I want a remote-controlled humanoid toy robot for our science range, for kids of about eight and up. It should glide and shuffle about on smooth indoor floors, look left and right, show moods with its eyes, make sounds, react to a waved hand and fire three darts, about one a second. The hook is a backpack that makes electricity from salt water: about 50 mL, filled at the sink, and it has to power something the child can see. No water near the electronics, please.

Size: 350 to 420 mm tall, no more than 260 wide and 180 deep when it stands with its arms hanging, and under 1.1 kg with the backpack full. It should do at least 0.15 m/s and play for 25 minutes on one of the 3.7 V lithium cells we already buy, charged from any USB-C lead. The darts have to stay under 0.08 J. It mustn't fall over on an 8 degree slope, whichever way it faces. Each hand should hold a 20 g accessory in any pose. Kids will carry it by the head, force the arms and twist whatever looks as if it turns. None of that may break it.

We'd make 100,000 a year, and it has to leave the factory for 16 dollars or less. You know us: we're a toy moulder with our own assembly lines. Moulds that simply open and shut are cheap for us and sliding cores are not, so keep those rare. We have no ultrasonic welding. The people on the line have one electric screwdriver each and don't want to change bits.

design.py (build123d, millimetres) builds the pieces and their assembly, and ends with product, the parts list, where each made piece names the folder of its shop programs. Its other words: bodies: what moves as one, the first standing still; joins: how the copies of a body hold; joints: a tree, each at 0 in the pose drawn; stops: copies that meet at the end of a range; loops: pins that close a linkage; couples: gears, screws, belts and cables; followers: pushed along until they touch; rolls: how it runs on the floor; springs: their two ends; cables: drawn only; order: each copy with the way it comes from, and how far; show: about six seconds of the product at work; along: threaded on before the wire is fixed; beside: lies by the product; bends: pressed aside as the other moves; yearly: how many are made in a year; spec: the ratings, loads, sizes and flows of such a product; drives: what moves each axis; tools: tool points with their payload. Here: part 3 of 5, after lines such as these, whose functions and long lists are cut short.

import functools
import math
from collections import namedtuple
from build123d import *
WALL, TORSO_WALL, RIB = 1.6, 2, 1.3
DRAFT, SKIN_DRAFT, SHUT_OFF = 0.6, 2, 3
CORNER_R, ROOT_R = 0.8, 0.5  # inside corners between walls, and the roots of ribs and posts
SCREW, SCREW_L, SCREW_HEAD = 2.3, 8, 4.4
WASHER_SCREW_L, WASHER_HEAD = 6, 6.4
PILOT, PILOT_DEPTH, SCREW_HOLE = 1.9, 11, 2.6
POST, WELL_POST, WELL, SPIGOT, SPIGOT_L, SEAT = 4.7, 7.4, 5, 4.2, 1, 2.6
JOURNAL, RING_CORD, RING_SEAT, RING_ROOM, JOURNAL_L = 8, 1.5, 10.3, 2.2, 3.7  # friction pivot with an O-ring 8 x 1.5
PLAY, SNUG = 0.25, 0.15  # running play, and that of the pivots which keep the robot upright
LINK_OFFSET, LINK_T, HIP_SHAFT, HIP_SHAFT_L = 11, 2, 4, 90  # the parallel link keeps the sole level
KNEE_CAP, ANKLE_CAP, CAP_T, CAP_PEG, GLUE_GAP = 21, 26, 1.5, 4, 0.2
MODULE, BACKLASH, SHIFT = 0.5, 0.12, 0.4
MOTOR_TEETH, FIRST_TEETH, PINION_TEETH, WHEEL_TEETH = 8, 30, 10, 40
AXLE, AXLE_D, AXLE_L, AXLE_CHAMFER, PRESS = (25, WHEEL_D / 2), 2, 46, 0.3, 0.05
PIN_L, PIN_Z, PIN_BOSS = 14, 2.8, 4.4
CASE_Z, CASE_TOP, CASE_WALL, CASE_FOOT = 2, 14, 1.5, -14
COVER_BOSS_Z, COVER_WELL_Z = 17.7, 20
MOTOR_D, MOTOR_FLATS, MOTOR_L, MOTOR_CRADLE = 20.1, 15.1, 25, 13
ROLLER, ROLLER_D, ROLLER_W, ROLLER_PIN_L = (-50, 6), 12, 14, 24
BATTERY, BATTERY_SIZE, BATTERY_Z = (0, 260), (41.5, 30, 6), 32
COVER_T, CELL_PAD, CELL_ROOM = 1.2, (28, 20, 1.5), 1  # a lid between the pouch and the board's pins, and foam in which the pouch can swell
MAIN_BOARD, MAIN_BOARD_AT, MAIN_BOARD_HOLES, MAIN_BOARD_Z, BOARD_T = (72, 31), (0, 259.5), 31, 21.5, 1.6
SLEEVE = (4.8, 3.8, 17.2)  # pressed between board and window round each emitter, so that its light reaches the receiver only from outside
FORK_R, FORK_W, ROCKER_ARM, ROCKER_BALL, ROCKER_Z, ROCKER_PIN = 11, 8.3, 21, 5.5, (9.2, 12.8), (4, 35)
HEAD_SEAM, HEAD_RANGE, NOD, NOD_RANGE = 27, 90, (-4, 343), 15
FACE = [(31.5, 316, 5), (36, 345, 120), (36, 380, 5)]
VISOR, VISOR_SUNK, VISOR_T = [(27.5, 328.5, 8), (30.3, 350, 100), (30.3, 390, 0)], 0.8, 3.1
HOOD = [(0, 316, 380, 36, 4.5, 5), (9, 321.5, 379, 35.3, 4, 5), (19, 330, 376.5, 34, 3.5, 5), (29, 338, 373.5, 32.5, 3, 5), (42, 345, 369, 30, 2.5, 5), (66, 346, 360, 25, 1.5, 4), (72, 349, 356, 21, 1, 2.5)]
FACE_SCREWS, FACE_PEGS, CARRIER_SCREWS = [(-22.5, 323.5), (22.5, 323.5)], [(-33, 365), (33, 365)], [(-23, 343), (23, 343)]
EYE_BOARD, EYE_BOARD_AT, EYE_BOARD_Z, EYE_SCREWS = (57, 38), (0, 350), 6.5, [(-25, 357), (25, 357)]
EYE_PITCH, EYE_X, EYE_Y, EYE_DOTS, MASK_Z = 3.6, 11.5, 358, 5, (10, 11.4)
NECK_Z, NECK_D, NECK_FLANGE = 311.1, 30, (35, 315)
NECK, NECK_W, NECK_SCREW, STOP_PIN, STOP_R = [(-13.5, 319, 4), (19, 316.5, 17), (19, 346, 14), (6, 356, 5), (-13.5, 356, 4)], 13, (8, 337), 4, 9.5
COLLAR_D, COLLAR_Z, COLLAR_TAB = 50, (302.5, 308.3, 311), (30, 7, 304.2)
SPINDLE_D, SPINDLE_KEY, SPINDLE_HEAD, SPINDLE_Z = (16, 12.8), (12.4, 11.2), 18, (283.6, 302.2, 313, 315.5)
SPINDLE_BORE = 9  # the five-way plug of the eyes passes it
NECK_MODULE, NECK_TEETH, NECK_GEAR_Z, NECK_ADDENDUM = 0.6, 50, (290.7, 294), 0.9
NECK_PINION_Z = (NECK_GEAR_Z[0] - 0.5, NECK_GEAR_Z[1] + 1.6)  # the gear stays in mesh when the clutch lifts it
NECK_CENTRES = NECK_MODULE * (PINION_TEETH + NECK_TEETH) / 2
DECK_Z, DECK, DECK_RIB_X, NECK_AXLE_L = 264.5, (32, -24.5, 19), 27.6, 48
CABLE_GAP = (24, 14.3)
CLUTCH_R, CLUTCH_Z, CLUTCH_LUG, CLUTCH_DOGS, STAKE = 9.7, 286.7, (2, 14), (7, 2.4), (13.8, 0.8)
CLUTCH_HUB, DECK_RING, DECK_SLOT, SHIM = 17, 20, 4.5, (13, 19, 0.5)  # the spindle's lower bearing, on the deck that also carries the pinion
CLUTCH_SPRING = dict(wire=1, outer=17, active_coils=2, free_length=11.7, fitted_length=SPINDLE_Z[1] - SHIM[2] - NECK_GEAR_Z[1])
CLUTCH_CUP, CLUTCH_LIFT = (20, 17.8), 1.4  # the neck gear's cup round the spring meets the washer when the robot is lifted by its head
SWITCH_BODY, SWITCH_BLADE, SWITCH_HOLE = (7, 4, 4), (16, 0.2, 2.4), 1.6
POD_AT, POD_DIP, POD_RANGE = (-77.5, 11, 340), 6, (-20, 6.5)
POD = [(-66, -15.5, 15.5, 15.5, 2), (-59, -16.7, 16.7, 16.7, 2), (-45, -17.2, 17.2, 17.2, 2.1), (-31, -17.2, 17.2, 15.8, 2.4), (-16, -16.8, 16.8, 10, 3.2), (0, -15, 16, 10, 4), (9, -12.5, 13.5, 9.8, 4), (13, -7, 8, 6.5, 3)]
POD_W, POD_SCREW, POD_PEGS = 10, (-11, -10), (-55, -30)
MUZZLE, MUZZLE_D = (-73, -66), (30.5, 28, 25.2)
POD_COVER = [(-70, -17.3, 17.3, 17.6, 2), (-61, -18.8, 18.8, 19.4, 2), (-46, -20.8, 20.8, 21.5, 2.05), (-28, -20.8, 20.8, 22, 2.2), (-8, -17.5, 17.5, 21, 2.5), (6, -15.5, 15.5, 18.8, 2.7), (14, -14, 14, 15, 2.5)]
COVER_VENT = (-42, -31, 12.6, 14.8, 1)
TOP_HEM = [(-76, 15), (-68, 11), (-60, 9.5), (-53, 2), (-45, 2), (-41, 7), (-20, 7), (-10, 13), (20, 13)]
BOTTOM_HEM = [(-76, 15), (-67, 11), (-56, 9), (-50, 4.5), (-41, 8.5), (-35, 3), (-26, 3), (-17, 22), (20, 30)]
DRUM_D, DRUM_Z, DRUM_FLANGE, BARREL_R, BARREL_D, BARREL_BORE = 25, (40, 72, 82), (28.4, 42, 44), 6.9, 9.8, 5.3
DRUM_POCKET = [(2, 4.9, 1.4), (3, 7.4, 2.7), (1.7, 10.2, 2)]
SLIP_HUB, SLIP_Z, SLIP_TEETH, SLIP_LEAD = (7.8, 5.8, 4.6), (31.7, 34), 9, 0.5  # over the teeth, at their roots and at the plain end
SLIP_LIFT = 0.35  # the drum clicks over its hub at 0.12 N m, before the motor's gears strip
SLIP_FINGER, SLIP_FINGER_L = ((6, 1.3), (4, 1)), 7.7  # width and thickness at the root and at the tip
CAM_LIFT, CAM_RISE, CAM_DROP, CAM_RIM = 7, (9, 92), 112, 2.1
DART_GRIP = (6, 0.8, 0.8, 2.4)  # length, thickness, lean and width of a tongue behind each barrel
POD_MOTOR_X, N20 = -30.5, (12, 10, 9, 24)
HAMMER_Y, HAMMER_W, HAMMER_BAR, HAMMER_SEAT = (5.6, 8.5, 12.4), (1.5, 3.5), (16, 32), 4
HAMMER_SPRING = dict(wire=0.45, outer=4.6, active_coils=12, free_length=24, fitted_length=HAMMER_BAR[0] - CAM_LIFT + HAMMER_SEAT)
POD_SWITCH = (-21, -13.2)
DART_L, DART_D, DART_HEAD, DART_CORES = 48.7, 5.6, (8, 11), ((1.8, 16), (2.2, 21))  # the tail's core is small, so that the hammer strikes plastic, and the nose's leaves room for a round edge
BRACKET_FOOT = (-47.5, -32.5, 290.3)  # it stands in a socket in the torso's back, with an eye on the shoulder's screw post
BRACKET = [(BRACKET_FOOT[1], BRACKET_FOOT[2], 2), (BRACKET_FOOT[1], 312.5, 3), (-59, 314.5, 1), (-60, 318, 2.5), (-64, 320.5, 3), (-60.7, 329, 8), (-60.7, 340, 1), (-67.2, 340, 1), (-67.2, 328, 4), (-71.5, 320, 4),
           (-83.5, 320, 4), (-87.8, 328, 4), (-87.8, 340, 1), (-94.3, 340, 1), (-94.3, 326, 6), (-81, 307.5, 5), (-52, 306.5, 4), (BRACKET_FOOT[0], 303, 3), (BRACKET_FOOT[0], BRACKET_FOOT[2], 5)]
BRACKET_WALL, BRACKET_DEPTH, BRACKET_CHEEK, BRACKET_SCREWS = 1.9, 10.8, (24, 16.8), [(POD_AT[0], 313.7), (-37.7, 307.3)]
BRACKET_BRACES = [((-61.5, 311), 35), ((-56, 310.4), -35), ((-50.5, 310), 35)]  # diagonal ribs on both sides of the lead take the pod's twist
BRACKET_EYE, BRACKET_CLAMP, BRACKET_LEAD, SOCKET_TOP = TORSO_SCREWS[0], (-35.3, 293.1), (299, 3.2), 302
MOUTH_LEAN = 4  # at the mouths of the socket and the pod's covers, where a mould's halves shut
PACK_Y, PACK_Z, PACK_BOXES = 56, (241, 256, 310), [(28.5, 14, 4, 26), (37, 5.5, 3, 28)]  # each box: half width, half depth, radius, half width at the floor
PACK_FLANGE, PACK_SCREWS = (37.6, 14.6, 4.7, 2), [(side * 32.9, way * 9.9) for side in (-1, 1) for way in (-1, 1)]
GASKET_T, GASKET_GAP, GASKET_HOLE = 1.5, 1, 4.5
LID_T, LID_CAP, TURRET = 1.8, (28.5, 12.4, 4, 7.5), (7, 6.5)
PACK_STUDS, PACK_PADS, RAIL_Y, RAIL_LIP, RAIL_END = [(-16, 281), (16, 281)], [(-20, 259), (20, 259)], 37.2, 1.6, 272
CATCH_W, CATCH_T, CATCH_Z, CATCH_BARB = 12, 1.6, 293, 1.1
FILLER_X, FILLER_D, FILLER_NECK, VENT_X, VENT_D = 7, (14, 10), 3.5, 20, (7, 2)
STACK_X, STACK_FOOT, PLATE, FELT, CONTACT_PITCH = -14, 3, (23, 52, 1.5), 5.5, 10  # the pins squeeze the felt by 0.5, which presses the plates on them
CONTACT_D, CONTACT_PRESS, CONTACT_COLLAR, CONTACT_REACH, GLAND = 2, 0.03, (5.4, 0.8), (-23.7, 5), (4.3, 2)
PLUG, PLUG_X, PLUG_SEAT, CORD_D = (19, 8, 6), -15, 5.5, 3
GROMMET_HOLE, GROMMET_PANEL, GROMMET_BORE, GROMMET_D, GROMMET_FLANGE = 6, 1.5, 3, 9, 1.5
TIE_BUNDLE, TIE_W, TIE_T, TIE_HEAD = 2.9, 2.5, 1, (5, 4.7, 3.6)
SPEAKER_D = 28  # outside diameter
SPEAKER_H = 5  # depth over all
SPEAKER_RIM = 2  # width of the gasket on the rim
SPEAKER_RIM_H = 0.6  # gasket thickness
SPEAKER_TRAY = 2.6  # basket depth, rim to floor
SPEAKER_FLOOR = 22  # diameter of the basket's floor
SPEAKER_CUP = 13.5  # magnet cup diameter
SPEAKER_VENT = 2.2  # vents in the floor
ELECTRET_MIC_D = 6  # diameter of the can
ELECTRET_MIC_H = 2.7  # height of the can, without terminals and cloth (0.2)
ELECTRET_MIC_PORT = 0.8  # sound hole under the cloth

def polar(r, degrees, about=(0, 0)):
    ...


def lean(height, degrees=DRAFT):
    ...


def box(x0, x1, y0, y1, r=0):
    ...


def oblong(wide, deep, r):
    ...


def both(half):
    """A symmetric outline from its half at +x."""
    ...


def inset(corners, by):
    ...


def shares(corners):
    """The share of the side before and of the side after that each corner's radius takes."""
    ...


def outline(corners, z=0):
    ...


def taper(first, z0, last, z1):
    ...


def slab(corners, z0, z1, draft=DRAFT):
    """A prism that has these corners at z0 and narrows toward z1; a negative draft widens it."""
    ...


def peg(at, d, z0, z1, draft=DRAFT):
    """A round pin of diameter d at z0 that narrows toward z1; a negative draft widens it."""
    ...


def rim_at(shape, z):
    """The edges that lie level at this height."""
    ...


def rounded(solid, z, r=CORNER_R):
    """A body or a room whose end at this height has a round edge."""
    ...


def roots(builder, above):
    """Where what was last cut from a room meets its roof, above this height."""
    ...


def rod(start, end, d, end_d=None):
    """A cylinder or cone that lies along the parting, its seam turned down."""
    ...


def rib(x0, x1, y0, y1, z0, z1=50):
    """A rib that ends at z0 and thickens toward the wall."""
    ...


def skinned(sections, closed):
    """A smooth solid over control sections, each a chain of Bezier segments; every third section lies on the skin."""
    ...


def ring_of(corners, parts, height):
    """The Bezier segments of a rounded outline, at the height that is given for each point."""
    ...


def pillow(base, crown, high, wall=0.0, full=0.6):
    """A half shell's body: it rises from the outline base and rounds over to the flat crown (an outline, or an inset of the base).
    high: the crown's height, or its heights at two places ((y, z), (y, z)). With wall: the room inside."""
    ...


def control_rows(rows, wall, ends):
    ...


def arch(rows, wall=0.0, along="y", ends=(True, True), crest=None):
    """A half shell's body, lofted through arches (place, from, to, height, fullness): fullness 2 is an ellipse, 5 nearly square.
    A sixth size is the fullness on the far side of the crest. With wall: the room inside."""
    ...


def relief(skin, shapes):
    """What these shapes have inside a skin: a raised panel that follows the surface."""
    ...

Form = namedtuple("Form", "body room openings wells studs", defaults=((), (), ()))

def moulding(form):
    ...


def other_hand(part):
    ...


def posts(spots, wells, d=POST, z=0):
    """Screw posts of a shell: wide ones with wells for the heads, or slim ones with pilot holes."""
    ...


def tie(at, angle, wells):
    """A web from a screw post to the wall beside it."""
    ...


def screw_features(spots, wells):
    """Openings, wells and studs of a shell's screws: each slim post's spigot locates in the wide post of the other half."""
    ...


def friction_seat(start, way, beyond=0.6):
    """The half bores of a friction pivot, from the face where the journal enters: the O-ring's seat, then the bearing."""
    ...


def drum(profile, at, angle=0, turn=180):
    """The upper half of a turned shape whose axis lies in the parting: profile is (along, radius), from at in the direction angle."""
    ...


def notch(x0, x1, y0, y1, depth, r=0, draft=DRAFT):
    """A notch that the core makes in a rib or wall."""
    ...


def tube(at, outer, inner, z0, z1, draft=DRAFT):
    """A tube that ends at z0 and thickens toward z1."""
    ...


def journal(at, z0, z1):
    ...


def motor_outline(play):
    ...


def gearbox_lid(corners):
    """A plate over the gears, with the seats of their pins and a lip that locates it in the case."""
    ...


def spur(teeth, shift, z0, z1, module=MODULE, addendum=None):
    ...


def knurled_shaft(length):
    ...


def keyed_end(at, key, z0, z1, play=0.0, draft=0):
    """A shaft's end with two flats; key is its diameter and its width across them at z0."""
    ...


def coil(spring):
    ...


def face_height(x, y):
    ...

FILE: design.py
def hood_skin(wall=0.0):
    sections, widest = [], (FACE[1][1] - FACE[0][1]) / (FACE[2][1] - FACE[0][1])
    for z, low, high, half, tuck, r in control_rows(HOOD, wall, (False, True)):
        corners = both([(half - tuck, low, max(r - wall, 1)), (half, low + widest * (high - low), 120), (half, high, max(r - wall, 1))])
        sections.append(ring_of(corners, shares(corners), lambda x, y: z))
    return skinned(sections, True)


def nod_bearing(z, stop):
    """Half bores for the neck's journals in a pair of ribs, and notches whose floors stop its pins."""
    inner = NECK_W + PLAY
    cuts = [friction_seat((side * inner, NOD[1], z), (side, 0, 0)) for side in (-1, 1)]
    return cuts, [slab(box(side * (inner + 1.6) - 2.4, side * (inner + 1.6) + 2.4, NOD[1] + STOP_R - STOP_PIN / 2 - 0.7, NOD[1] + STOP_R + STOP_PIN / 2 + 0.4), *stop) for side in (-1, 1)]


def hood_form():
    seats, wells, _ = screw_features(FACE_SCREWS, True)
    z, inner = HEAD_SEAM + NOD[0], NECK_W + PLAY
    with BuildPart() as body:
        add(hood_skin())
    with BuildPart() as room:
        add(hood_skin(WALL))
        add([*posts(FACE_SCREWS, True), *posts(CARRIER_SCREWS, False, 4.4), *(peg(at, 4.4, 0, 40, -DRAFT) - peg(at, 2.2, -1, 3, 0) for at in FACE_PEGS)], mode=Mode.SUBTRACT)
        add([rib(side * (inner + 0.2), side * (inner + JOURNAL_L - 0.6), 330, NOD[1] + STOP_R + STOP_PIN / 2 + 2, z, 80) for side in (-1, 1)], mode=Mode.SUBTRACT)
    bores, stops = nod_bearing(z, (z - 1, z + STOP_PIN / 2))
    wide = inner + JOURNAL_L + 0.6  # the neck's journals pass here on their way in
    neck = slab(box(-wide, wide, 319, 336, 1), -1, z - 0.1) + slab(box(-inner - 0.5, inner + 0.5, 328, 349, 2), -1, 50)
    return Form(body.part, room.part, [*seats, *bores, *stops, neck], wells)


def make_hood():
    return moulding(hood_form())


def make_eye_carrier():
    """Screwed into the hood: it closes the nodding pivot and carries the eye board. Its ribs point to -z."""
    z, inner = -HEAD_SEAM - NOD[0], NECK_W + PLAY
    bores, stops = nod_bearing(z, (z - 1, z + STOP_PIN / 2 + STOP_R * math.sin(math.radians(NOD_RANGE))))
    with BuildPart() as carrier:
        add(slab(box(-28.5, 28.5, 336, 361, 3), 0, WALL, 1))
        add([rib(side * inner, side * (inner + JOURNAL_L - 0.5), NOD[1] - 6.5, NOD[1] + STOP_R + STOP_PIN / 2 + 2.5, z, 0) for side in (-1, 1)])
        add([peg(at, POST, EYE_BOARD_Z, WALL, -DRAFT) for at in EYE_SCREWS])
        add([*bores, *stops, *(peg(at, PILOT, EYE_BOARD_Z, -1) for at in EYE_SCREWS), *(peg(at, SCREW_HOLE, 0, 3, 0) for at in CARRIER_SCREWS)], mode=Mode.SUBTRACT)
        add(slab(box(-7, 7, 341, 357, 3), 0, 3, 0), mode=Mode.SUBTRACT)  # way for the lead
    return carrier.part

def eye_dots():
    steps = [(k - (EYE_DOTS - 1) / 2) * EYE_PITCH for k in range(EYE_DOTS)]
    return [(side * EYE_X + x, EYE_Y + y) for y in steps for side in (-1, 1) for x in steps]


def make_eye_mask():
    """A hole for each lamp. Its feet hold the board, and its pins hold the visor in the frame."""
    z0, z1 = MASK_Z
    with BuildPart() as mask:
        add(slab(box(-28.5, 28.5, EYE_Y - 10, EYE_Y + 10, 3), z0, z1, 1))
        add([peg(at, 7, z0, EYE_BOARD_Z + BOARD_T) for at in EYE_SCREWS])
        for x, y in ((-23, 350.5), (23, 350.5), (-23, 363.5), (23, 363.5)):
            add(peg((x, y), 2.4, z1, face_height(x, y) - VISOR_T - 0.45, 2))
        add([*(peg(at, 2.2, z0, z1, 0) for at in eye_dots()), *(peg(at, SCREW_HOLE, 0, z1, 0) + peg(at, WELL, z0 - 0.4, z1, 0) for at in EYE_SCREWS)], mode=Mode.SUBTRACT)
    return mask.part


@functools.cache
def neck_form(wells):
    seats, heads, spigots = screw_features([NECK_SCREW], wells)
    (flange, top), r, (_, _, head0, head1) = NECK_FLANGE, NECK_D / 2, SPINDLE_Z
    with BuildPart() as body:
        add(pillow(NECK, 2.5, NECK_W))
        add(drum([(NECK_Z, 5), (NECK_Z + 0.7, flange / 2), (top - 0.4, flange / 2), (top, r), (324, r), (326, r - 2.5), (326.3, 5)], (0, 0), 90))
        add([peg((x, top + 0.5), 3.4, 5, math.sqrt((flange / 2) ** 2 - x * x) - 0.6, 2) for x in (-9, 0, 9)])  # studs round its foot
        add(relief(drum([(top - 0.5, r + 0.8), (323.5, r + 0.8)], (0, 0), 90), [slab(box(x - 0.9, x + 0.9, top - 1, 323.2), 10, 17, 2) for x in (-4.5, 4.5)]))  # upright ribs
        add([journal(NOD, NECK_W - 1, NECK_W + JOURNAL_L + PLAY), peg((NOD[0], NOD[1] + STOP_R), STOP_PIN, NECK_W - 2, NECK_W + 2.4, 0)])
    with BuildPart() as room:
        add([pillow(NECK, 2.5, NECK_W, WALL), peg(NOD, JOURNAL - 3, 0, NECK_W + 2.4)])
        add(drum([(head0 - 0.45, 5), (head0 + 0.1, r - WALL), (323.5, r - WALL), (324.5, 5)], (0, 0), 90, 360))
        add([rib(-r, r, head1 + 0.2, head1 + 0.2 + 1.1, 0, 20), *(rib(side * (SPINDLE_HEAD / 2 + 0.15), side * (SPINDLE_HEAD / 2 + 1.3), NECK_Z, head1 + 0.5, 0, 20) for side in (-1, 1))], mode=Mode.SUBTRACT)
        add(posts([NECK_SCREW], wells), mode=Mode.SUBTRACT)
    bore = (SPINDLE_D[0] + 0.1) / 2
    bores = [drum([(NECK_Z - 4, 0.5), (NECK_Z - 2, bore), (head0 + 0.5, bore)], (0, 0), 90, 360), rod((0, head1 - 0.5, 0), (0, head1 + 3, 0), 8), rod((-16, 349, 0), (-10, 349, 0), 5)]
    return Form(body.part, room.part, [*seats, *bores], heads, spigots)


def make_neck_left():
    return moulding(neck_form(True))


def make_neck_right():
    return other_hand(moulding(neck_form(False)))


def spindle_d(z):
    (_, step, head, _), (upper, lower) = SPINDLE_Z, SPINDLE_D
    return upper - 2 * lean(head - z) if z > step else lower - 2 * lean(step - z)


def make_collar():
    """The blue ring round the neck, and the spindle's upper bearing, whose draft follows the spindle's."""
    (low, edge, top), r, bore = COLLAR_Z, COLLAR_D / 2, (spindle_d(COLLAR_Z[2]) + SNUG) / 2
    reach, wide, high = COLLAR_TAB
    with BuildPart() as tabs:
        with BuildSketch(Plane.XZ) as section:
            Polygon((r - 1, low), (2 * r, low), (2 * r, high), (r - 0.15, high), (r - 0.15, edge - 1), (r - 1, edge - 1), align=None)
            fillet(section.vertices().filter_by_position(Axis.Y, high, high).sort_by(Axis.X)[0], CORNER_R)
        revolve(axis=Axis.Z)
        add(slab(oblong(reach, wide, 0), low, top, 0), mode=Mode.INTERSECT)
    with BuildPart() as collar:
        with BuildSketch(Plane.XZ) as section:
            Polygon((bore - lean(top - low), low), (bore + 1.4, low), (bore + 1.6, top - WALL), (18.2, top - WALL), (r - 1.8, edge - 1), (r - WALL, low), (r, low), (r - 0.15, edge), (18.5, top), (bore, top), align=None)
            fillet([v for v in section.vertices() if low < v.Y < top and v.X < r - WALL], CORNER_R)
        revolve(axis=Axis.Z)
        add(tabs.part)
    return collar.part


def neck_spindle(end):
    """As it is moulded: hollow for the eyes' lead, with two flats down to its end."""
    (_, step, head0, head1), (upper, lower) = SPINDLE_Z, SPINDLE_D
    with BuildPart() as spindle:
        add(slab(box(-SPINDLE_HEAD / 2, SPINDLE_HEAD / 2, -SPINDLE_HEAD / 2, SPINDLE_HEAD / 2, 2), head0, head1, 0))
        add([peg((0, 0), upper, head0, step), peg((0, 0), lower, step, NECK_GEAR_Z[0] - 0.2), keyed_end((0, 0), SPINDLE_KEY, NECK_GEAR_Z[0] - 0.2, end, -0.05, DRAFT)])
        add([peg((0, 0), upper - 3.6, head1, step + 2, 1), peg((0, 0), SPINDLE_BORE + 2 * lean(step + 2 - SPINDLE_Z[0]), step + 2, end)], mode=Mode.SUBTRACT)
    return spindle.part


def make_neck_spindle():
    """Its end is staked hot into the clutch collar, against the clutch's spring."""
    end, (d, thick) = SPINDLE_Z[0], STAKE
    with BuildPart() as spindle:
        add(neck_spindle(end))
        add(peg((0, 0), d, end, end + thick, 0) - peg((0, 0), SPINDLE_BORE + 0.2, end, end + thick, 0))
    return spindle.part


def clutch_dogs(z, play=0.0):
    """Four ramps on the clutch's face: a jammed head lifts the gear over them against the spring."""
    r, long = CLUTCH_DOGS
    ramp = Face(Wire.make_polygon([(r, -1.6 - play, z), (r, 1.6 + play, z), (r, 0.3 + play, z + 1.1), (r, -0.3 - play, z + 1.1)]))
    return [Rot(0, 0, 45 + 90 * k) * Pos(-play) * Solid.extrude(ramp, (long + 2 * play, 0, 0)) for k in range(4)]


def make_clutch_collar():
    """Staked on the spindle's flats. Its hub runs in the deck's ring; its lug meets the deck's stops, and works the centre switch."""
    end, top = SPINDLE_Z[0], NECK_GEAR_Z[0]
    with BuildPart() as collar:
        add(peg((0, 0), CLUTCH_HUB, CLUTCH_Z, end))
        chamfer(collar.edges().group_by(Axis.Z)[0], 0.3)
        add([peg((0, 0), 2 * CLUTCH_R, CLUTCH_Z, top), slab(box(-CLUTCH_LUG[0], CLUTCH_LUG[0], -CLUTCH_LUG[1], 0, 1.8), CLUTCH_Z, CLUTCH_Z + 3, 0), *clutch_dogs(top)])
        add(keyed_end((0, 0), SPINDLE_KEY, top - 0.2, end, 0, DRAFT) + peg((0, 0), SPINDLE_D[1], top - 0.2, top, 0), mode=Mode.SUBTRACT)
        add(peg((0, 0), STAKE[0], end, end + STAKE[1], 0), mode=Mode.SUBTRACT)
    return collar.part


def make_neck_gear():
    with BuildPart() as gear:
        add(spur(NECK_TEETH, -SHIFT, *NECK_GEAR_Z, NECK_MODULE))
        add(tube((0, 0), *CLUTCH_CUP, NECK_GEAR_Z[1] + CLUTCH_SPRING["fitted_length"] - CLUTCH_LIFT, NECK_GEAR_Z[1]))
        add(peg((0, 0), spindle_d(NECK_GEAR_Z[1]) + 0.1, *NECK_GEAR_Z, 0), mode=Mode.SUBTRACT)
        add(clutch_dogs(NECK_GEAR_Z[0], 0.05), mode=Mode.SUBTRACT)
    return gear.part


def make_neck_pinion():
    with BuildPart() as pinion:
        add(spur(PINION_TEETH, SHIFT, *NECK_PINION_Z, NECK_MODULE, NECK_ADDENDUM))
        add(peg((0, 0), AXLE_D - PRESS, *NECK_PINION_Z, 0), mode=Mode.SUBTRACT)
    return pinion.part


def make_neck_axle():
    return knurled_shaft(NECK_AXLE_L)


def make_clutch_spring():
    return coil(CLUTCH_SPRING)


NECK_SWITCH, PINION_BOSS = (13.5, -CLUTCH_LUG[1] + 0.8, CLUTCH_Z + 1.5), NECK_PINION_Z[0] - 0.3 - DECK_Z


def on_deck(x, y):
    """A place in the robot, in the coordinates of the neck's gearbox."""
    return AXLE[0] - NECK_CENTRES - x, AXLE[1] - y


def make_neck_deck():
    """The cover of the head's gearbox. Its corners slide into the torso's ribs; it carries the bearings of pinion and spindle, the head's stops and its centre switch."""
    (half, front, rear), top = DECK, CASE_TOP + CASE_WALL
    (x0, y0), (x1, y1) = on_deck(half, rear), on_deck(-half, front)
    seat, (_, thick, high) = NECK_SWITCH[2] - SWITCH_BODY[2] / 2 - DECK_Z, SWITCH_BODY
    stop = CLUTCH_LUG[0] + 0.4  # the lug meets the stops 2 degrees past the head's range
    with BuildPart() as deck:
        add(gearbox_lid(box(x0, x1, y0, y1, 1.5)))
        for side in (-1, 1):
            x = on_deck(side * (DECK_RIB_X + RIB / 2), 0)[0]
            add([slab(box(x - 0.73, x + 0.73, y - 2, y + 2), CASE_TOP, top, 0) for y in (y0, y1)], mode=Mode.SUBTRACT)
            x, y = on_deck(side * (CLUTCH_LUG[1] - 2), stop)
            add(slab(box(x - 1.3, x + 1.3, y - 8, y, 0.6), CLUTCH_Z + 3 - DECK_Z, top, -DRAFT))
        (x, y), rim = on_deck(0, 0), CLUTCH_Z - 0.4 - DECK_Z
        bore = peg((x, y), CLUTCH_HUB + SNUG, rim, top) + peg((x, y), CLUTCH_HUB + 0.6, rim, rim - 0.3, 45)
        add(peg((x, y), DECK_RING, rim, top, -DRAFT) - bore - slab(box(x - DECK_SLOT / 2, x + DECK_SLOT / 2, y - DECK_RING, y), top, rim + 1, -DRAFT))  # the eyes' lead lies in its slot
        fillet(rim_at(deck, top).filter_by(lambda edge: math.dist((x, y), tuple(edge @ 0.5)[:2]) < DECK_RING / 2 + ROOT_R), ROOT_R)
        add(peg(AXLE, PIN_BOSS + 0.5, COVER_BOSS_Z, PINION_BOSS))
        add(peg(AXLE, AXLE_D + SNUG, PINION_BOSS, CASE_TOP, 0) + peg(AXLE, AXLE_D + SNUG, PINION_BOSS - 2.5, CASE_TOP, -1), mode=Mode.SUBTRACT)  # the axle bears just under its pinion
        (left, edge), (right, floor) = on_deck(CABLE_GAP[0], rear + 3), on_deck(-CABLE_GAP[0], CABLE_GAP[1])
        add(slab(box(left, right, edge, floor, 2), CASE_TOP, top, -1), mode=Mode.SUBTRACT)  # way for the cables
        x, y = on_deck(*NECK_SWITCH[:2])
        add([slab(box(x - 2, x + 2, y + side * (thick / 2 + 0.7) - 0.6, y + side * (thick / 2 + 0.7) + 0.6), seat + high, top, -DRAFT) for side in (-1, 1)])
        add([slab(box(x - 1.2, x + 1.2, y - thick / 2 - 0.3, y + thick / 2 + 0.3), seat, top, -DRAFT), peg((x, y), SWITCH_HOLE - 0.1, seat, seat + 3, 0)])  # the switch's seat and peg
    return deck.part


# ================================================================ launcher
@functools.cache
def pod_form(wells):
    seats, heads, spigots = screw_features([POD_SCREW], wells)
    ends, (_, bar0, bar1), (wide, thick, _, long) = (False, True), HAMMER_Y, N20
    spring_y, (sx, sy) = (bar0 + bar1) / 2, POD_SWITCH
    with BuildPart() as body:
        add(arch(POD, along="x", ends=ends))
        add(drum([(MUZZLE[0] + 1.5, MUZZLE_D[2] / 2 - 1), (MUZZLE[0] + 2, MUZZLE_D[1] / 2), (MUZZLE[1] + 2, MUZZLE_D[1] / 2)], (0, 0)))  # spigot for the muzzle ring
        add([journal((0, 0), POD_W - 1, POD_W + JOURNAL_L + PLAY), peg((0, -STOP_R + 0.5), STOP_PIN, POD_W - 3, POD_W + 2, 0)])
    with BuildPart() as room:
        add([arch([(MUZZLE[1] + 2.5, *POD[0][1:]), *POD[1:]], WALL, "x", ends), peg((0, 0), JOURNAL - 3, 0, POD_W + 2.4)])
        add([rib(x, x + RIB, -20 if x < -10 else -7 if x < -5 else 4.5, 20, 0, 20)
             for x in (-DRUM_FLANGE[2] - PLAY - RIB, POD_MOTOR_X - 0.1 - RIB, -24.5, -18.5, -6.3, -1.2, HAMMER_SEAT)], mode=Mode.SUBTRACT)
        fillet(roots(room, 1), ROOT_R)
        add([*posts([POD_SCREW], wells), peg(POD_SWITCH, 3, SWITCH_BODY[2] / 2, 20, -DRAFT)], mode=Mode.SUBTRACT)
    if not wells:
        spigots.append(peg(POD_SWITCH, SWITCH_HOLE - 0.1, SWITCH_BODY[2] / 2, -1, 0))
    openings = [rod((MUZZLE[0] - 2, 0, 0), (MUZZLE[1] + 4, 0, 0), MUZZLE_D[2]), rod((-48, 0, 0), (-42, 0, 0), DRUM_D + 0.3), rod((-34, 0, 0), (-29, 0, 0), 10.2),
                notch(POD_MOTOR_X, POD_MOTOR_X + long + 0.1, -thick / 2 - 0.05, thick / 2 + 0.05, wide / 2 + 0.05), notch(-8, -3, -2.7, 2.7, 5),
                notch(-34, -10, bar0 - 0.15, bar1 + 0.15, HAMMER_W[1] + 0.15), notch(-34, -15, 4, bar0, HAMMER_W[0] + 0.2), rod((-8, spring_y, 0), (HAMMER_SEAT, spring_y, 0), HAMMER_SPRING["outer"] + 0.5),
                notch(sx - 5, sx + 5, sy - SWITCH_BODY[1] / 2 - 0.06, sy + SWITCH_BODY[1] / 2 + 0.06, SWITCH_BODY[2] / 2), notch(-34, -29, -15, -11, 2),
                *(rod((x, side * 14.5, 0), (x, side * 21, 0), 3 + GLUE_GAP) for x in POD_PEGS for side in (-1, 1))]
    if wells:  # the lead's way through the inner journal
        openings.append(peg((0, 0), JOURNAL - 3, 0, POD_W + JOURNAL_L + PLAY))
    return Form(body.part, room.part, [*seats, *openings], heads, spigots)


def make_pod_left():
    return moulding(pod_form(True))


def make_pod_right():
    return other_hand(moulding(pod_form(False)))


def make_muzzle_ring():
    (outer, spigot, bore), long = MUZZLE_D, MUZZLE[1] - MUZZLE[0]
    with BuildPart() as ring:
        with BuildSketch(Plane.XZ):
            Polygon((spigot / 2 + 0.4, 0), (outer / 2, 0), (outer / 2 - 0.15, long - 1), (outer / 2 - 1, long), (bore / 2, long), (bore / 2, long - 1.5),
                    ((spigot + GLUE_GAP) / 2, long - 1.5), (spigot / 2 + 0.2, 0.5), align=None)
        revolve(axis=Axis.Z)
    return ring.part


def pod_cover_form(hem, vents=False):
    """A white cover over the black pod; hem is its stepped edge, seen from the side."""
    ends = (False, False)
    edge = Face(Wire.make_polygon([(x, -70, z) for x, z in [(hem[0][0], -1), *hem, (hem[-1][0], -1)]]))
    with BuildPart() as body:
        add(arch(POD_COVER, along="x", ends=ends))
    with BuildPart() as room:
        add(arch(POD_COVER, WALL, "x", ends))
        add(slab(box(POD_COVER[0][0] - 0.9, 40, -40, 40), -1, 30, MOUTH_LEAN), mode=Mode.INTERSECT)  # the mould's halves shut on this slope, in front of the open end
        add([peg((x, 0), 3, 15.3, 30, -DRAFT) for x in POD_PEGS], mode=Mode.SUBTRACT)
    below = Solid.extrude(edge, (0, 140, 0)) - [peg((x, 0), 3, 15.3, 30, -DRAFT) for x in POD_PEGS]
    slots = [slab([(x, side * y, r) for x, y, r in box(*COVER_VENT)], 10, 30, -1) - arch(POD_COVER, 0.6, "x", ends) for side in (-1, 1) if vents]
    return Form(body.part, room.part, [below], slots)


def make_pod_top_cover():
    return moulding(pod_cover_form(TOP_HEM, vents=True))


def make_pod_bottom_cover():
    return moulding(pod_cover_form(BOTTOM_HEM))


def cam_lobe():
    """One lobe of the drum's rim: a ramp that draws the hammer back, a dwell, and the drop."""
    rear, outer, steps = DRUM_Z[0], DRUM_D / 2, 8
    angles = [CAM_RISE[0] + (CAM_RISE[1] - CAM_RISE[0]) * k / steps for k in range(steps + 1)]
    section = lambda angle, lift: Wire.make_polygon([(*polar(r, angle), z) for r, z in ((outer - CAM_RIM - 2, rear + 0.5), (outer + 2, rear + 0.5), (outer + 2, rear - lift), (outer - CAM_RIM - 2, rear - lift))])
    ramp = Solid.make_loft([section(angle, CAM_LIFT * k / steps) for k, angle in enumerate(angles)])
    dwell = Solid.revolve(Face(section(CAM_RISE[1], CAM_LIFT)), CAM_DROP - CAM_RISE[1], Axis.Z)
    drop = Solid.make_loft([section(CAM_DROP, CAM_LIFT), section(CAM_DROP + 0.6, 0)])
    return (ramp + dwell + drop) & tube((0, 0), DRUM_D - 0.4, DRUM_D - 2 * CAM_RIM + 0.2, rear - CAM_LIFT - 0.5, rear + 0.5, 1)


def dart_grip():
    """The tongue that leans into the first barrel's bore and holds a dart by its tail."""
    (long, thick, leans, wide), rear, r = DART_GRIP, DRUM_Z[0], BARREL_BORE / 2
    section = Face(Wire.make_polygon([(r, 0, rear), (r + thick, 0, rear), (r + thick - leans, 0, rear - long), (r - leans, 0, rear - long)]))
    return Pos(BARREL_R, 0) * (Solid.revolve(section, 360, Axis.Z) & slab(box(-wide / 2, wide / 2, -5, -0.5), rear, rear - long, 3))


def slip_teeth(grip=0):
    (tip, root, _), land = SLIP_HUB, 0.06
    return [(*polar(d / 2 - grip, 360 * (k + step) / SLIP_TEETH), 0) for k in range(SLIP_TEETH) for d, step in ((tip, -land), (tip, land), (root, 0.5))]


def slip_finger():
    """One of three tapered, springy fingers on the drum's rear; the groove in its tip presses on a tooth of the hub."""
    (root, end), rear, tip = SLIP_FINGER, DRUM_Z[0], DRUM_Z[0] - SLIP_FINGER_L
    face = SLIP_HUB[0] / 2 - SLIP_LIFT
    foot = face - lean(SLIP_FINGER_L)
    section = lambda x, wide, thick: [(x + thick * out, wide * across, 0) for out, across in ((0, 0.5), (0.55, 0.5), (1, 0.25), (1, -0.25), (0.55, -0.5), (0, -0.5))]
    with BuildPart() as finger:
        add(taper(section(foot, *root), rear, section(face, *end), tip))
        add(slab(slip_teeth(0.04), tip, SLIP_Z[1] + 0.4, 0), mode=Mode.SUBTRACT)
        add(peg((0, 0), DRUM_D, rear, rear + 1, 0))
        fillet(rim_at(finger.part, rear).filter_by(Axis.Y).sort_by(Axis.X)[0], ROOT_R)
        split(bisect_by=Plane.XY.offset(rear), keep=Keep.BOTTOM)
    return finger.part


def make_barrel_drum():
    """Three barrels that turn as one; z runs forward from the pod's pivot."""
    (rear, front, tip), (flange, z0, z1) = DRUM_Z, DRUM_FLANGE
    barrels, finger = [polar(BARREL_R, 120 * k) for k in range(3)], Rot(0, 0, 60) * slip_finger()
    with BuildPart() as cluster:
        add([peg((0, 0), DRUM_D, z0, rear, 1), peg((0, 0), flange, z0, z1, 0), peg((0, 0), DRUM_D, z1, front)])
        add([peg(at, BARREL_D + 0.4, front, tip, 1.2) for at in barrels])
        fillet(cluster.edges().group_by(Axis.Z)[-1], 0.6)
        add([Rot(0, 0, 120 * k) * cam_lobe() for k in range(3)])
        add([peg(polar(flange / 2 - 6.1, 120 * k + 84), 12, z0, rear - 3, 1.5) - peg((0, 0), DRUM_D - 1, 0, z0, 0) for k in range(3)])  # humps that work the counting switch
        add([*(peg(at, BARREL_BORE, rear, tip, -0.5) for at in barrels), *(Rot(0, 0, 120 * k - 30) * slab(both(DRUM_POCKET), rear, front - 2, 0.5) for k in range(3))], mode=Mode.SUBTRACT)
        add(peg((0, 0), 3.4, rear, front - 4), mode=Mode.SUBTRACT)
        add([Rot(0, 0, 120 * k) * piece for k in range(3) for piece in (dart_grip(), finger)])
    return cluster.part


def make_drum_hub():
    """Pressed on the motor's D shaft. Only its rear end is toothed, so that the drum's fingers bend over their whole length."""
    (toothed, _, plain), (z0, z1), end = SLIP_HUB, SLIP_Z, DRUM_Z[0] - 0.2
    with BuildPart() as hub:
        add(Rot(0, 0, 60) * slab(slip_teeth(), z0, z1, 0))
        add(peg((0, 0), toothed + 1, z1 - SLIP_LEAD, z1, 0) - peg((0, 0), toothed + 0.1, z1 - SLIP_LEAD, z1, 45), mode=Mode.SUBTRACT)  # lead-in for the fingers
        add(peg((0, 0), plain, z1, end))
        add(peg((0, 0), 2.95, z0, end, 0) & slab(box(-2, 0.99, -2, 2), z0, end, 0), mode=Mode.SUBTRACT)
    return hub.part


def make_hammer():
    """Drawn in its forward place. Its nose rides the drum's rim, its lower finger strikes the dart's tail."""
    (web, bar0, bar1), (slim, wide), (end, start), tip = HAMMER_Y, HAMMER_W, HAMMER_BAR, DRUM_Z[0]
    middle = (bar0 + bar1) / 2
    with BuildPart() as hammer:
        with BuildSketch():
            Polygon((-tip, bar1), (-tip, DRUM_D / 2 - CAM_RIM + 0.2), (-start, DRUM_D / 2 - CAM_RIM + 0.2), (-start, bar0 - 0.2), (0.4 - tip, bar0 - 0.2), (0.4 - tip, web), (3 - start, web), (6 - start, bar0),
                    (-end, bar0), (-end, middle - 1.1), (4 - end, middle - 1.1), (4 - end, middle + 1.1), (-end, middle + 1.1), (-end, bar1), align=None)
        extrude(amount=slim, both=True)
        with BuildSketch():
            add(Face(outline(box(-start, -end, bar0, bar1))))
        extrude(amount=wide, both=True, taper=DRAFT)
    return hammer.part


def make_hammer_spring():
    return coil(HAMMER_SPRING)


def make_dart():
    (head, long), ((tail, tail_l), (nose, nose_l)) = DART_HEAD, DART_CORES
    with BuildPart() as dart:
        add([peg((0, 0), DART_D, DART_L, 0, 0.5), peg((0, 0), head, DART_L, DART_L + long, 4)])
        fillet(dart.edges().group_by(Axis.Z)[-1], 2.1)
        add([peg((0, 0), tail, 0, tail_l), peg((0, 0), nose, DART_L + long, DART_L + long - nose_l)], mode=Mode.SUBTRACT)
    return dart.part


def eye_d(y):
    """The bore of the bracket's eye, which follows the draft of the torso's post."""
    return WELL_POST + 0.1 + 2 * lean(y)


@functools.cache
def bracket_form(back):
    """Drawn with the robot's x; z runs from the plane of the pod's pivot."""
    seats, wells, spigots = screw_features(BRACKET_SCREWS, back)
    (cheek, outer), inner, pivot, high = BRACKET_CHEEK, POD_W + PLAY, (POD_AT[0], POD_AT[2]), BRACKET_DEPTH
    (x, y), (lead, lead_d), end, roof = BRACKET_SCREWS[0], BRACKET_LEAD, BRACKET_FOOT[1], high - WALL - 0.4
    with BuildPart() as body:
        add(slab(BRACKET, 0, high - 0.8, 1))
        add(taper(inset(BRACKET, lean(high - 0.8, 1)), high - 0.8, inset(BRACKET, 0.8), high))
        add([drum([(inner - 0.1, 3), (inner + 0.5, cheek / 2), (outer - 0.8, cheek / 2), (outer + 0.2, cheek / 2 - 1.2), (outer + 0.4, 7.5), (outer + 1, 7), (outer + 1.4, 1)], pivot, angle) for angle in (0, 180)])
    with BuildPart() as room:
        add(rounded(slab([(*at, max(r, 2 * ROOT_R)) for *at, r in inset(BRACKET, BRACKET_WALL)], -0.5, roof, 1), roof, ROOT_R))
        add([drum([(inner + RIB, 3), (inner + RIB + 0.5, cheek / 2 - WALL), (outer - 1.4, cheek / 2 - WALL), (outer - 0.9, 3)], pivot, angle, 360) for angle in (0, 180)])
        add([rib(pivot[0] + side * inner, pivot[0] + side * (inner + JOURNAL_L - 0.3), pivot[1] - 12, pivot[1] + 12, 0) for side in (-1, 1)], mode=Mode.SUBTRACT)
        add([*posts(BRACKET_SCREWS, back), tie(BRACKET_SCREWS[1], 45, back), *(rib(x - 1.6, x + 1.6, y + way * 1.5, y + way * 7, 0) for way in (-1, 1))], mode=Mode.SUBTRACT)
        add(peg(BRACKET_EYE, eye_d(POD_AT[1]) + 2.6, 0, high, -DRAFT), mode=Mode.SUBTRACT)
        add([Pos(*at) * Rot(0, 0, angle) * rib(-4.8, 4.8, -RIB / 2, RIB / 2, 1.8, high) for at, angle in BRACKET_BRACES], mode=Mode.SUBTRACT)
        if back:
            add(rib(BRACKET_EYE[0], end, BRACKET_FOOT[2], BRACKET_CLAMP[1] + POST / 2, 2), mode=Mode.SUBTRACT)
    tilt = POD_DIP + POD_RANGE[back]
    stop = STOP_PIN / 2 + (STOP_R - 0.5) * math.sin(math.radians(abs(tilt)))
    openings = [*seats, *(friction_seat((pivot[0] + side * inner, pivot[1], 0), (side, 0, 0)) for side in (-1, 1)),
                *(notch(pivot[0] + side * (inner - 1), pivot[0] + side * (inner + 2.2), pivot[1] - STOP_R - STOP_PIN / 2 + 0.2, pivot[1] - STOP_R + STOP_PIN / 2 + 1.2, stop, draft=SHUT_OFF) for side in (-1, 1)),
                notch(pivot[0] + inner + 2, pivot[0] + inner + 4, pivot[1] - 13.2, pivot[1] - 8, 2.2),  # the lead passes the inner bearing
                rod((end - 3, lead, 0), (end + 1, lead, 0), lead_d)]  # and leaves between the halves, inside the torso
    if back:
        wells += [peg(BRACKET_EYE, eye_d(POD_AT[1]), 0, high + 1, -DRAFT), peg(BRACKET_CLAMP, PILOT, high, high - 7.5)]
    else:
        openings.append(peg(BRACKET_EYE, eye_d(POD_AT[1] + 1), -1, high))
    return Form(body.part, room.part, openings, wells, spigots)


def make_bracket_front():
    return moulding(bracket_form(False))


def make_bracket_back():
    return other_hand(moulding(bracket_form(True)))


# ================================================================ backpack
LID_Z = PACK_Z[2] + GASKET_GAP
STACK_Z = PACK_Z[0] + WALL + STACK_FOOT
CONTACTS = [(STACK_X + side * CONTACT_PITCH / 2, 0) for side in (-1, 1)]
CONTACT_Z = PLUG_SEAT - CONTACT_COLLAR[1]


def tank_skin(wall=0.0):
    """Two crossed cups; the lid's screws stand in the corners between them, outside the brine."""
    (floor, knee, rim), cups = PACK_Z, []
    for wide, deep, r, foot in PACK_BOXES:
        top, low = inset(oblong(wide, deep, r), wall), inset(oblong(foot, deep - lean(rim - floor), r), wall)
        cups += [slab(top, rim, knee), taper(inset(top, lean(rim - knee)), knee, low, floor + wall)]
    return cups[0].fuse(*cups[1:])


def catch_arm():
    """It springs under a ledge on the robot's back; both its ramps slide, so that the pack goes on and off by hand. It narrows toward its barb."""
    front, root, slant = RAIL_Y + 0.3 - PACK_Y, PACK_Z[2], lean(PACK_Z[2] - CATCH_Z)
    side = [(front + slant, root), (front, CATCH_Z + CATCH_BARB), (front - CATCH_BARB - 0.2, CATCH_Z - 0.2), (front - CATCH_BARB - 0.2, CATCH_Z - 0.7), (front + 0.5, CATCH_Z - 3.5),
            (front + CATCH_T - 0.1, CATCH_Z - 3.5), (front + CATCH_T + slant, root)]
    return Solid.extrude(Face(Wire.make_polygon([(-CATCH_W / 2, y, z) for y, z in side])), (CATCH_W, 0, 0)) & slab(oblong(CATCH_W / 2, 30, 0), root, CATCH_Z - 4, SHUT_OFF)


def tank_rails():
    """Two slotted rails, which slide over the studs of the robot's back, down onto its shelves."""
    rim, thick, front, height = PACK_Z[2], PACK_FLANGE[3], RAIL_Y + 0.1 - PACK_Y, PACK_STUDS[0][1]
    with BuildPart() as rails:
        add([slab(box(x - 5.3, x + 5.3, front - lean(rim - height), -12, 1), rim, RAIL_END) for x, _ in PACK_STUDS])
        for x, _ in PACK_STUDS:
            add(slab(box(x - 3.5, x + 3.5, front + RAIL_LIP - 0.2 + lean(rim - thick - height), -11), rim - thick, RAIL_END - 1, -DRAFT), mode=Mode.SUBTRACT)
            slot = box(x - 2.2, x + 2.2, front - 1, front + 2.5)
            add([slab(slot, height, rim - thick), slab(slot, height, RAIL_END - 1, -4)], mode=Mode.SUBTRACT)
    return rails.part


def make_tank():
    """A cup without a seam, with guides and feet for the electrode stack."""
    (floor, _, rim), (*flange, thick), front = PACK_Z, PACK_FLANGE, RAIL_Y + 0.1 - PACK_Y
    stack, upright = (CONTACT_PITCH - CONTACT_D + PLAY) / 2, lambda edge: abs((edge % 0.5).Z) > 0.5
    guide = stack + RIB / 2 + 0.4
    with BuildPart() as room:
        add(rounded(tank_skin(WALL), floor + WALL))
        add([slab(box(STACK_X + side * guide - 0.5, STACK_X + side * guide + 0.5, min(way * 8, way * 15), max(way * 8, way * 15)), STACK_Z + 36, floor, -DRAFT) for side in (-1, 1) for way in (-1, 1)], mode=Mode.SUBTRACT)
        fillet(room.edges(Select.NEW).filter_by(upright), ROOT_R)
        add([slab(box(STACK_X - stack - 1, STACK_X + stack + 1, y - 0.6, y + 0.6), STACK_Z, floor, -DRAFT) for y in (-8.5, 8.5)], mode=Mode.SUBTRACT)
    with BuildPart() as tank:
        add(tank_skin())
        fillet(tank.edges().filter_by(lambda edge: edge.is_interior), CORNER_R)
        fillet(rim_at(tank, floor), CORNER_R + WALL)
        add([slab(oblong(*flange), rim, rim - thick), *(peg(at, POST, rim - thick, rim - 9) for at in PACK_SCREWS)])
        fillet(rim_at(tank, rim - thick).filter_by(lambda edge: edge.is_interior), ROOT_R)
        add(tank_rails())
        fillet(tank.edges(Select.NEW).filter_by(upright).filter_by(lambda edge: edge.length > 10), ROOT_R - 0.1)
        add([catch_arm(), slab(box(-CATCH_W / 2, CATCH_W / 2, front + 1, -13), rim, rim - thick)])
        add(room.part, mode=Mode.SUBTRACT)
        add([peg(at, PILOT, rim, rim - 7.5) for at in PACK_SCREWS], mode=Mode.SUBTRACT)
    return tank.part


def gasket_window():
    (wide, deep, *_), (reach, slim, *_) = PACK_BOXES
    return inset(both([(wide, -deep, 4), (wide, -slim, 0.5), (reach, -slim, 3), (reach, slim, 3), (wide, slim, 0.5), (wide, deep, 4)]), WALL + 0.2)


def make_tank_gasket():
    """Closed-cell foam; the lid's spigots let the screws squeeze it by a third."""
    with BuildPart() as gasket:
        with BuildSketch():
            add(Face(outline(oblong(*PACK_FLANGE[:3]))))
            add(Face(outline(gasket_window())), mode=Mode.SUBTRACT)
            with Locations(*PACK_SCREWS):
                Circle(GASKET_HOLE / 2, mode=Mode.SUBTRACT)
        extrude(amount=GASKET_T)
    return gasket.part


def plug_outline(play=0.0):
    return inset(box(PLUG_X - PLUG[0] / 2, PLUG_X + PLUG[0] / 2, -PLUG[1] / 2, PLUG[1] / 2, 2), -play)

def tank_lid_form():
    (*cap, top), (gland, gland_l), filler = LID_CAP, GLAND, (FILLER_X, 0)
    seat = inset(box(-cap[0], PLUG_X + PLUG[0] / 2, -PLUG[1] / 2, PLUG[1] / 2, 2), -RIB - 0.2)
    legs = [box(STACK_X - 3.7, STACK_X + 3.7, y - 0.65, y + 0.65) for y in (-7, 7)]  # they hold the stack down
    with BuildPart() as body:
        add(slab(oblong(*PACK_FLANGE[:3]), 0, LID_T, 3))
        add(slab(oblong(*cap), 0, top, 3))
        fillet(body.edges(Select.NEW), CORNER_R)
        fillet(body.edges().group_by(Axis.Z)[-1], 2)
        add([peg(at, TURRET[0] + 0.2, LID_T, TURRET[1], 1) for at in PACK_SCREWS])
    with BuildPart() as room:
        add(rounded(slab(inset(oblong(*cap), WALL), -0.5, top - WALL, 3), top - WALL))
        add([peg(filler, FILLER_D[1] + 2.6, top - FILLER_NECK, top, -DRAFT), *(slab(leg, 0, top, -DRAFT) for leg in legs)], mode=Mode.SUBTRACT)
        fillet(roots(room, 0), ROOT_R)
        add(slab(seat, PLUG_SEAT - WALL, top, -DRAFT), mode=Mode.SUBTRACT)
        add([peg(at, d, z, top, -DRAFT) for at in CONTACTS for d, z in ((gland + 2.6, CONTACT_Z - gland_l - RIB), (POST, 0))], mode=Mode.SUBTRACT)
    wells = [*(peg(at, WELL, LID_T + 0.2, top, -DRAFT) for at in PACK_SCREWS), slab(plug_outline(0.2), PLUG_SEAT, top + 1, -1),
             slab(box(-cap[0] - 1, PLUG_X, -CORD_D / 2 - 1.2, CORD_D / 2 + 1.2), PLUG_SEAT + 0.9, top + 1, -1),  # the cord's notch keys the plug
             *(peg(at, CONTACT_COLLAR[0] + 0.2, CONTACT_Z, top, 0) + peg(at, gland, CONTACT_Z - gland_l, CONTACT_Z, 0) for at in CONTACTS)]
    openings = [*(peg(at, SCREW_HOLE, -GASKET_GAP, LID_T + 0.2, 0) for at in PACK_SCREWS), *(peg(at, CONTACT_D - CONTACT_PRESS, -2, CONTACT_Z - gland_l, 0) for at in CONTACTS),
                peg(filler, FILLER_D[1], top, top - FILLER_NECK, -DRAFT), peg((VENT_X, 0), VENT_D[1], top, top - WALL, 0)]
    studs = [*(peg(at, SPIGOT, 0, -GASKET_GAP, 0) - peg(at, SCREW_HOLE, 0, -GASKET_GAP, 0) for at in PACK_SCREWS), *(peg(at, POST, 0, -2) - peg(at, CONTACT_D - CONTACT_PRESS, 0, -2, 0) for at in CONTACTS),
             *(slab(leg, 0, STACK_Z + PLATE[1] + 0.2 - LID_Z) for leg in legs)]
    return Form(body.part, room.part, openings, wells, studs)


def make_tank_lid():
    return moulding(tank_lid_form())


def make_filler_plug():
    """It seals in the filler's neck, and its bead catches under it."""
    head, r, under = FILLER_D[0] / 2, FILLER_D[1] / 2, -FILLER_NECK - 0.1
    with BuildPart() as plug:
        with BuildSketch(Plane.XZ):
            Polygon((0, -0.4), (r - 1.7, -0.4), (r - 1.5, under - 2), (r - 0.3, under - 2), (r + 0.7, under - 0.5), (r + 0.2, under), (r + 0.3, 0),
                    (head, 0), (head - 0.1, 1.4), (2.2, 1.6), (2, 4), (0, 4), align=None)
        revolve(axis=Axis.Z)
    return plug.part


def contact_profile():
    (low, high), (collar, thick), r = CONTACT_REACH, CONTACT_COLLAR, CONTACT_D / 2
    return [(0, low), (r - 0.6, low), (r, low + 1.5), (r, 0), (collar / 2, 0), (collar / 2, thick), (r, thick), (r, high - 0.4), (r - 0.4, high), (0, high)]


def make_contact_pin():
    """Knurled, and pressed into the lid through an O-ring that seals on its shank. Its upper end takes the plug."""
    with BuildPart() as pin:
        with BuildSketch(Plane.XZ):
            Polygon(*contact_profile(), align=None)
        revolve(axis=Axis.Z)
    return pin.part


# ================================================================ bought parts
UP, DOWN = (Align.CENTER, Align.CENTER, Align.MIN), (Align.CENTER, Align.CENTER, Align.MAX)


def tapping_screw(length, flange=0):
    with BuildPart() as screw:
        with BuildSketch(Plane.XZ):
            collar = [(flange / 2, 0), (flange / 2, 0.6), (SCREW_HEAD / 2, 0.6)] if flange else [(SCREW_HEAD / 2, 0)]
            Polygon((0, -length), (0.25, -length), (SCREW / 2, 1.84 - length), (SCREW / 2, 0), *collar, (SCREW_HEAD / 2, 1.1), (1.45, 1.9), (0, 1.9), align=None)
        revolve(axis=Axis.Z)
        with Locations((0, 0, 1.9)):  # cross recess
            Box(2.4, 0.5, 1.1, align=DOWN, mode=Mode.SUBTRACT)
            Box(0.5, 2.4, 1.1, align=DOWN, mode=Mode.SUBTRACT)
    return screw.part


def make_screw():
    return tapping_screw(SCREW_L)


def make_washer_screw():
    return tapping_screw(WASHER_SCREW_L, WASHER_HEAD)


def dowel(d, length):
    with BuildPart() as pin:
        Cylinder(d / 2, length, align=UP)
        chamfer(pin.edges().filter_by(GeomType.CIRCLE), d / 10)
    return pin.part


def make_gear_pin():
    return dowel(AXLE_D, PIN_L)


def make_roller_pin():
    return dowel(AXLE_D, ROLLER_PIN_L)


def make_hip_shaft():
    return dowel(HIP_SHAFT, HIP_SHAFT_L)


def make_rocker_pin():
    return dowel(*ROCKER_PIN)


def make_friction_ring():
    with BuildPart() as ring:
        Torus((JOURNAL + RING_CORD) / 2, RING_CORD / 2)
    return ring.part


def make_contact_seal():
    with BuildPart() as ring:
        Torus((CONTACT_D + RING_CORD) / 2, RING_CORD / 2)
    return ring.part


def make_grommet():
    with BuildPart() as grommet:
        with Locations((0, 0, GROMMET_FLANGE / 2), (0, 0, -GROMMET_PANEL - GROMMET_FLANGE / 2)):
            Cylinder(GROMMET_D / 2, GROMMET_FLANGE)
        fillet(grommet.edges(), 0.4 * GROMMET_FLANGE)
        Cylinder(GROMMET_HOLE / 2, GROMMET_PANEL, align=DOWN)
        Hole(GROMMET_BORE / 2)
    return grommet.part


def make_cable_tie():
    r, (long, wide, high) = TIE_BUNDLE / 2, TIE_HEAD
    with BuildPart() as tie:
        with Locations((-r - TIE_T / 2, 0, -r - high / 2)):
            Box(long, wide, high)
            fillet(tie.edges().filter_by(Axis.Z), long / 5)
            fillet(tie.faces().sort_by(Axis.Z)[0].edges(), TIE_T / 3)
            Box(TIE_T * 2, TIE_W + 0.6, high, mode=Mode.SUBTRACT)  # the slot for the tail
            Box(TIE_T, TIE_W, high)  # the tail, cut flush
        with BuildSketch(Plane.XZ):
            Circle(r + TIE_T)
            Rectangle(r + TIE_T, r + TIE_T, align=(Align.MAX, Align.MAX))
            Circle(r, mode=Mode.SUBTRACT)
            Rectangle(r, r, align=(Align.MAX, Align.MAX), mode=Mode.SUBTRACT)
        extrude(amount=TIE_W / 2, both=True)
    return tie.part


def make_emitter_sleeve():
    outer, bore, long = SLEEVE
    with BuildPart() as sleeve:
        Cylinder(outer / 2, long, align=UP)
        Hole(bore / 2)
    return sleeve.part


def make_cell_pad():
    with BuildPart() as pad:
        Box(*CELL_PAD, align=UP)
    return pad.part


def make_thrust_washer():
    bore, outer, thick = SHIM
    with BuildPart() as washer:  # DIN 988
        Cylinder(outer / 2, thick, align=UP)
        Hole(bore / 2)
    return washer.part


def make_motor():
    """Size 130 can motor."""
    with BuildPart() as motor:
        extrude(motor_outline(0), 5 - MOTOR_L)
        fillet(motor.faces().sort_by(Axis.Z)[-1].edges(), 0.9)
        extrude(motor_outline(-0.5).moved(Pos(0, 0, 5 - MOTOR_L)), -5)  # end cap
        Cylinder(3.05, 1.6, align=UP)
        Cylinder(AXLE_D / 2 + 0.02, 5.2, mode=Mode.SUBTRACT)
        with Locations((0, 0, -MOTOR_L)):
            Cylinder(3.05, 1.5, align=DOWN)  # rear bearing
            with Locations((0, -6.6), (0, 6.6)):
                Box(2, 0.4, 3, align=DOWN)  # terminals
    return motor.part


def make_motor_shaft():
    with BuildPart() as shaft:
        with Locations((0, 0, -2.5)):
            Cylinder(AXLE_D / 2, 11.5, align=UP)
        chamfer(shaft.edges().group_by(Axis.Z)[-1], 0.2)
    return shaft.part


def make_launcher_motor():
    """N20 gear motor."""
    wide, thick, gears, long = N20
    with BuildPart() as motor:
        Box(wide, thick, 1.5, align=DOWN)
        with Locations((0, 0, 1 - gears)):
            Box(wide, thick, 1, align=DOWN)
        with Locations((wide / 2 - 1.1, 1.1 - thick / 2, -0.5), (1.1 - wide / 2, thick / 2 - 1.1, -0.5)):
            Cylinder(1, gears - 1, align=DOWN)  # posts between the plates
        with Locations((-1.8, -1.8, 0.8 - gears)):
            Cylinder(2.9, 3.2, align=UP)  # a middle gear
        Cylinder(2, 0.8, align=UP)
        Cylinder(1.53, 4, mode=Mode.SUBTRACT)
        with BuildSketch(Plane.XY.offset(-gears)):
            Circle(wide / 2)
            Rectangle(wide + 1, thick, mode=Mode.INTERSECT)
        extrude(amount=gears - long)
        with Locations((0, 0, -long)):
            Cylinder(2.5, 1, align=DOWN)
            with Locations((-4, 0), (4, 0)):
                Box(0.4, 1.8, 3, align=DOWN)  # terminals
    return motor.part


def make_launcher_motor_shaft():
    with BuildPart() as shaft:
        with Locations((0, 0, -4.5)):
            Cylinder(1.5, 14.5, align=UP)
            Cylinder(3.6, 2.8, align=UP)  # the last gear
        with Locations((1, 0, 1)):  # its flat
            Box(3, 3, 10, align=(Align.MIN, Align.CENTER, Align.MIN), mode=Mode.SUBTRACT)
    return shaft.part


def make_battery():
    long, wide, thick = BATTERY_SIZE
    with BuildPart() as cell:
        with Locations((-2.25, 0)):
            Box(long - 4.5, wide, thick, align=UP)
        fillet(cell.edges().filter_by(Axis.X), 0.3 * thick)
        with Locations((long / 2 - 2.25, 0, thick / 2)):
            Box(4.5, wide - 1.5, 3.6)  # its protection board, under tape
    return cell.part


def make_speaker_basket():
    a, b, g = SPEAKER_D / 2 - SPEAKER_RIM - 0.8, SPEAKER_FLOOR / 2, -SPEAKER_RIM_H
    with BuildPart() as basket:
        with BuildSketch(Plane.XZ):  # 0.5 mm sheet, pressed to a tray with a flat rim
            with BuildLine():
                Polyline((0, -SPEAKER_TRAY), (b, -SPEAKER_TRAY), (a, g), (SPEAKER_D / 2, g), (SPEAKER_D / 2, g - 0.5), (a + 0.5, g - 0.5), (b + 0.4, -SPEAKER_TRAY - 0.5), (0, -SPEAKER_TRAY - 0.5), close=True)
            make_face()
        revolve(axis=Axis.Z)
        with PolarLocations((SPEAKER_CUP + SPEAKER_FLOOR) / 4, 6):
            Cylinder(SPEAKER_VENT / 2, 100, mode=Mode.SUBTRACT)
        with Locations((0, 0, -SPEAKER_H)):
            Cylinder(SPEAKER_CUP / 2, SPEAKER_H - SPEAKER_TRAY, align=(Align.CENTER, Align.CENTER, Align.MIN))  # the magnet in its cup
        fillet(basket.edges().group_by(Axis.Z)[0], 0.5)
    return basket.part


def make_speaker_cone():
    a, g, c = SPEAKER_D / 2 - SPEAKER_RIM, -SPEAKER_RIM_H, SPEAKER_CUP * 0.36
    roll, low = 0.07 * SPEAKER_D, -SPEAKER_TRAY + 0.6
    with BuildPart() as cone:
        with BuildSketch(Plane.XZ):  # rim, roll, cone and dome: one curve drawn twice, 0.25 mm apart
            with BuildLine():
                for up in (0, 0.25):
                    Line((a - 0.02, g + up), (a - 0.8, g + up))
                    ThreePointArc((a - 0.8, g + up), (a - 0.8 - roll / 2, g + up + 0.1 * roll), (a - 0.8 - roll, g + up))
                    Line((a - 0.8 - roll, g + up), (c, low + up))
                    ThreePointArc((c, low + up), (c / 2, low + up + 0.19 * c), (0, low + up + 0.25 * c))
                Line((a - 0.02, g), (a - 0.02, g + 0.25))
                Line((0, low + 0.25 * c), (0, low + 0.25 * c + 0.25))
            make_face()
        revolve(axis=Axis.Z)
    return cone.part


def make_speaker_gasket():
    with BuildPart() as gasket:
        Cylinder(SPEAKER_D / 2, SPEAKER_RIM_H, align=(Align.CENTER, Align.CENTER, Align.MAX))
        Cylinder(SPEAKER_D / 2 - SPEAKER_RIM, SPEAKER_RIM_H, align=(Align.CENTER, Align.CENTER, Align.MAX), mode=Mode.SUBTRACT)
    return gasket.part


def make_speaker_terminals():
    wide = (SPEAKER_FLOOR - SPEAKER_CUP) / 2 - 0.6
    with BuildPart() as terminals:
        with Locations((0, -(SPEAKER_FLOOR + SPEAKER_CUP) / 4, -SPEAKER_TRAY - 0.5)):
            Box(SPEAKER_CUP * 0.38, wide, 0.6, align=(Align.CENTER, Align.CENTER, Align.MAX))
        with Locations((-SPEAKER_CUP * 0.1, -(SPEAKER_FLOOR + SPEAKER_CUP) / 4, -SPEAKER_TRAY - 1.1), (SPEAKER_CUP * 0.1, -(SPEAKER_FLOOR + SPEAKER_CUP) / 4, -SPEAKER_TRAY - 1.1)):
            Cylinder(min(wide, SPEAKER_CUP * 0.2) * 0.4, 0.2, align=(Align.CENTER, Align.CENTER, Align.MAX))  # solder
    return terminals.part


def make_electret_mic_can():
    with BuildPart() as can:
        Cylinder(ELECTRET_MIC_D / 2, ELECTRET_MIC_H, align=(Align.CENTER, Align.CENTER, Align.MIN))
        fillet(can.edges().group_by(Axis.Z)[-1], 0.25)
        fillet(can.edges().group_by(Axis.Z)[0], 0.15)  # the edge is rolled over the board
        Cylinder(ELECTRET_MIC_D / 2 - 0.6, 0.2, align=(Align.CENTER, Align.CENTER, Align.MIN), mode=Mode.SUBTRACT)
        with Locations((0, 0, 0.2)):
            Cylinder(ELECTRET_MIC_D / 2 - 0.2, ELECTRET_MIC_H - 0.4, align=(Align.CENTER, Align.CENTER, Align.MIN), mode=Mode.SUBTRACT)
        with Locations((0, 0, ELECTRET_MIC_H)):
            Cylinder(ELECTRET_MIC_PORT / 2, 1, mode=Mode.SUBTRACT)
    return can.part
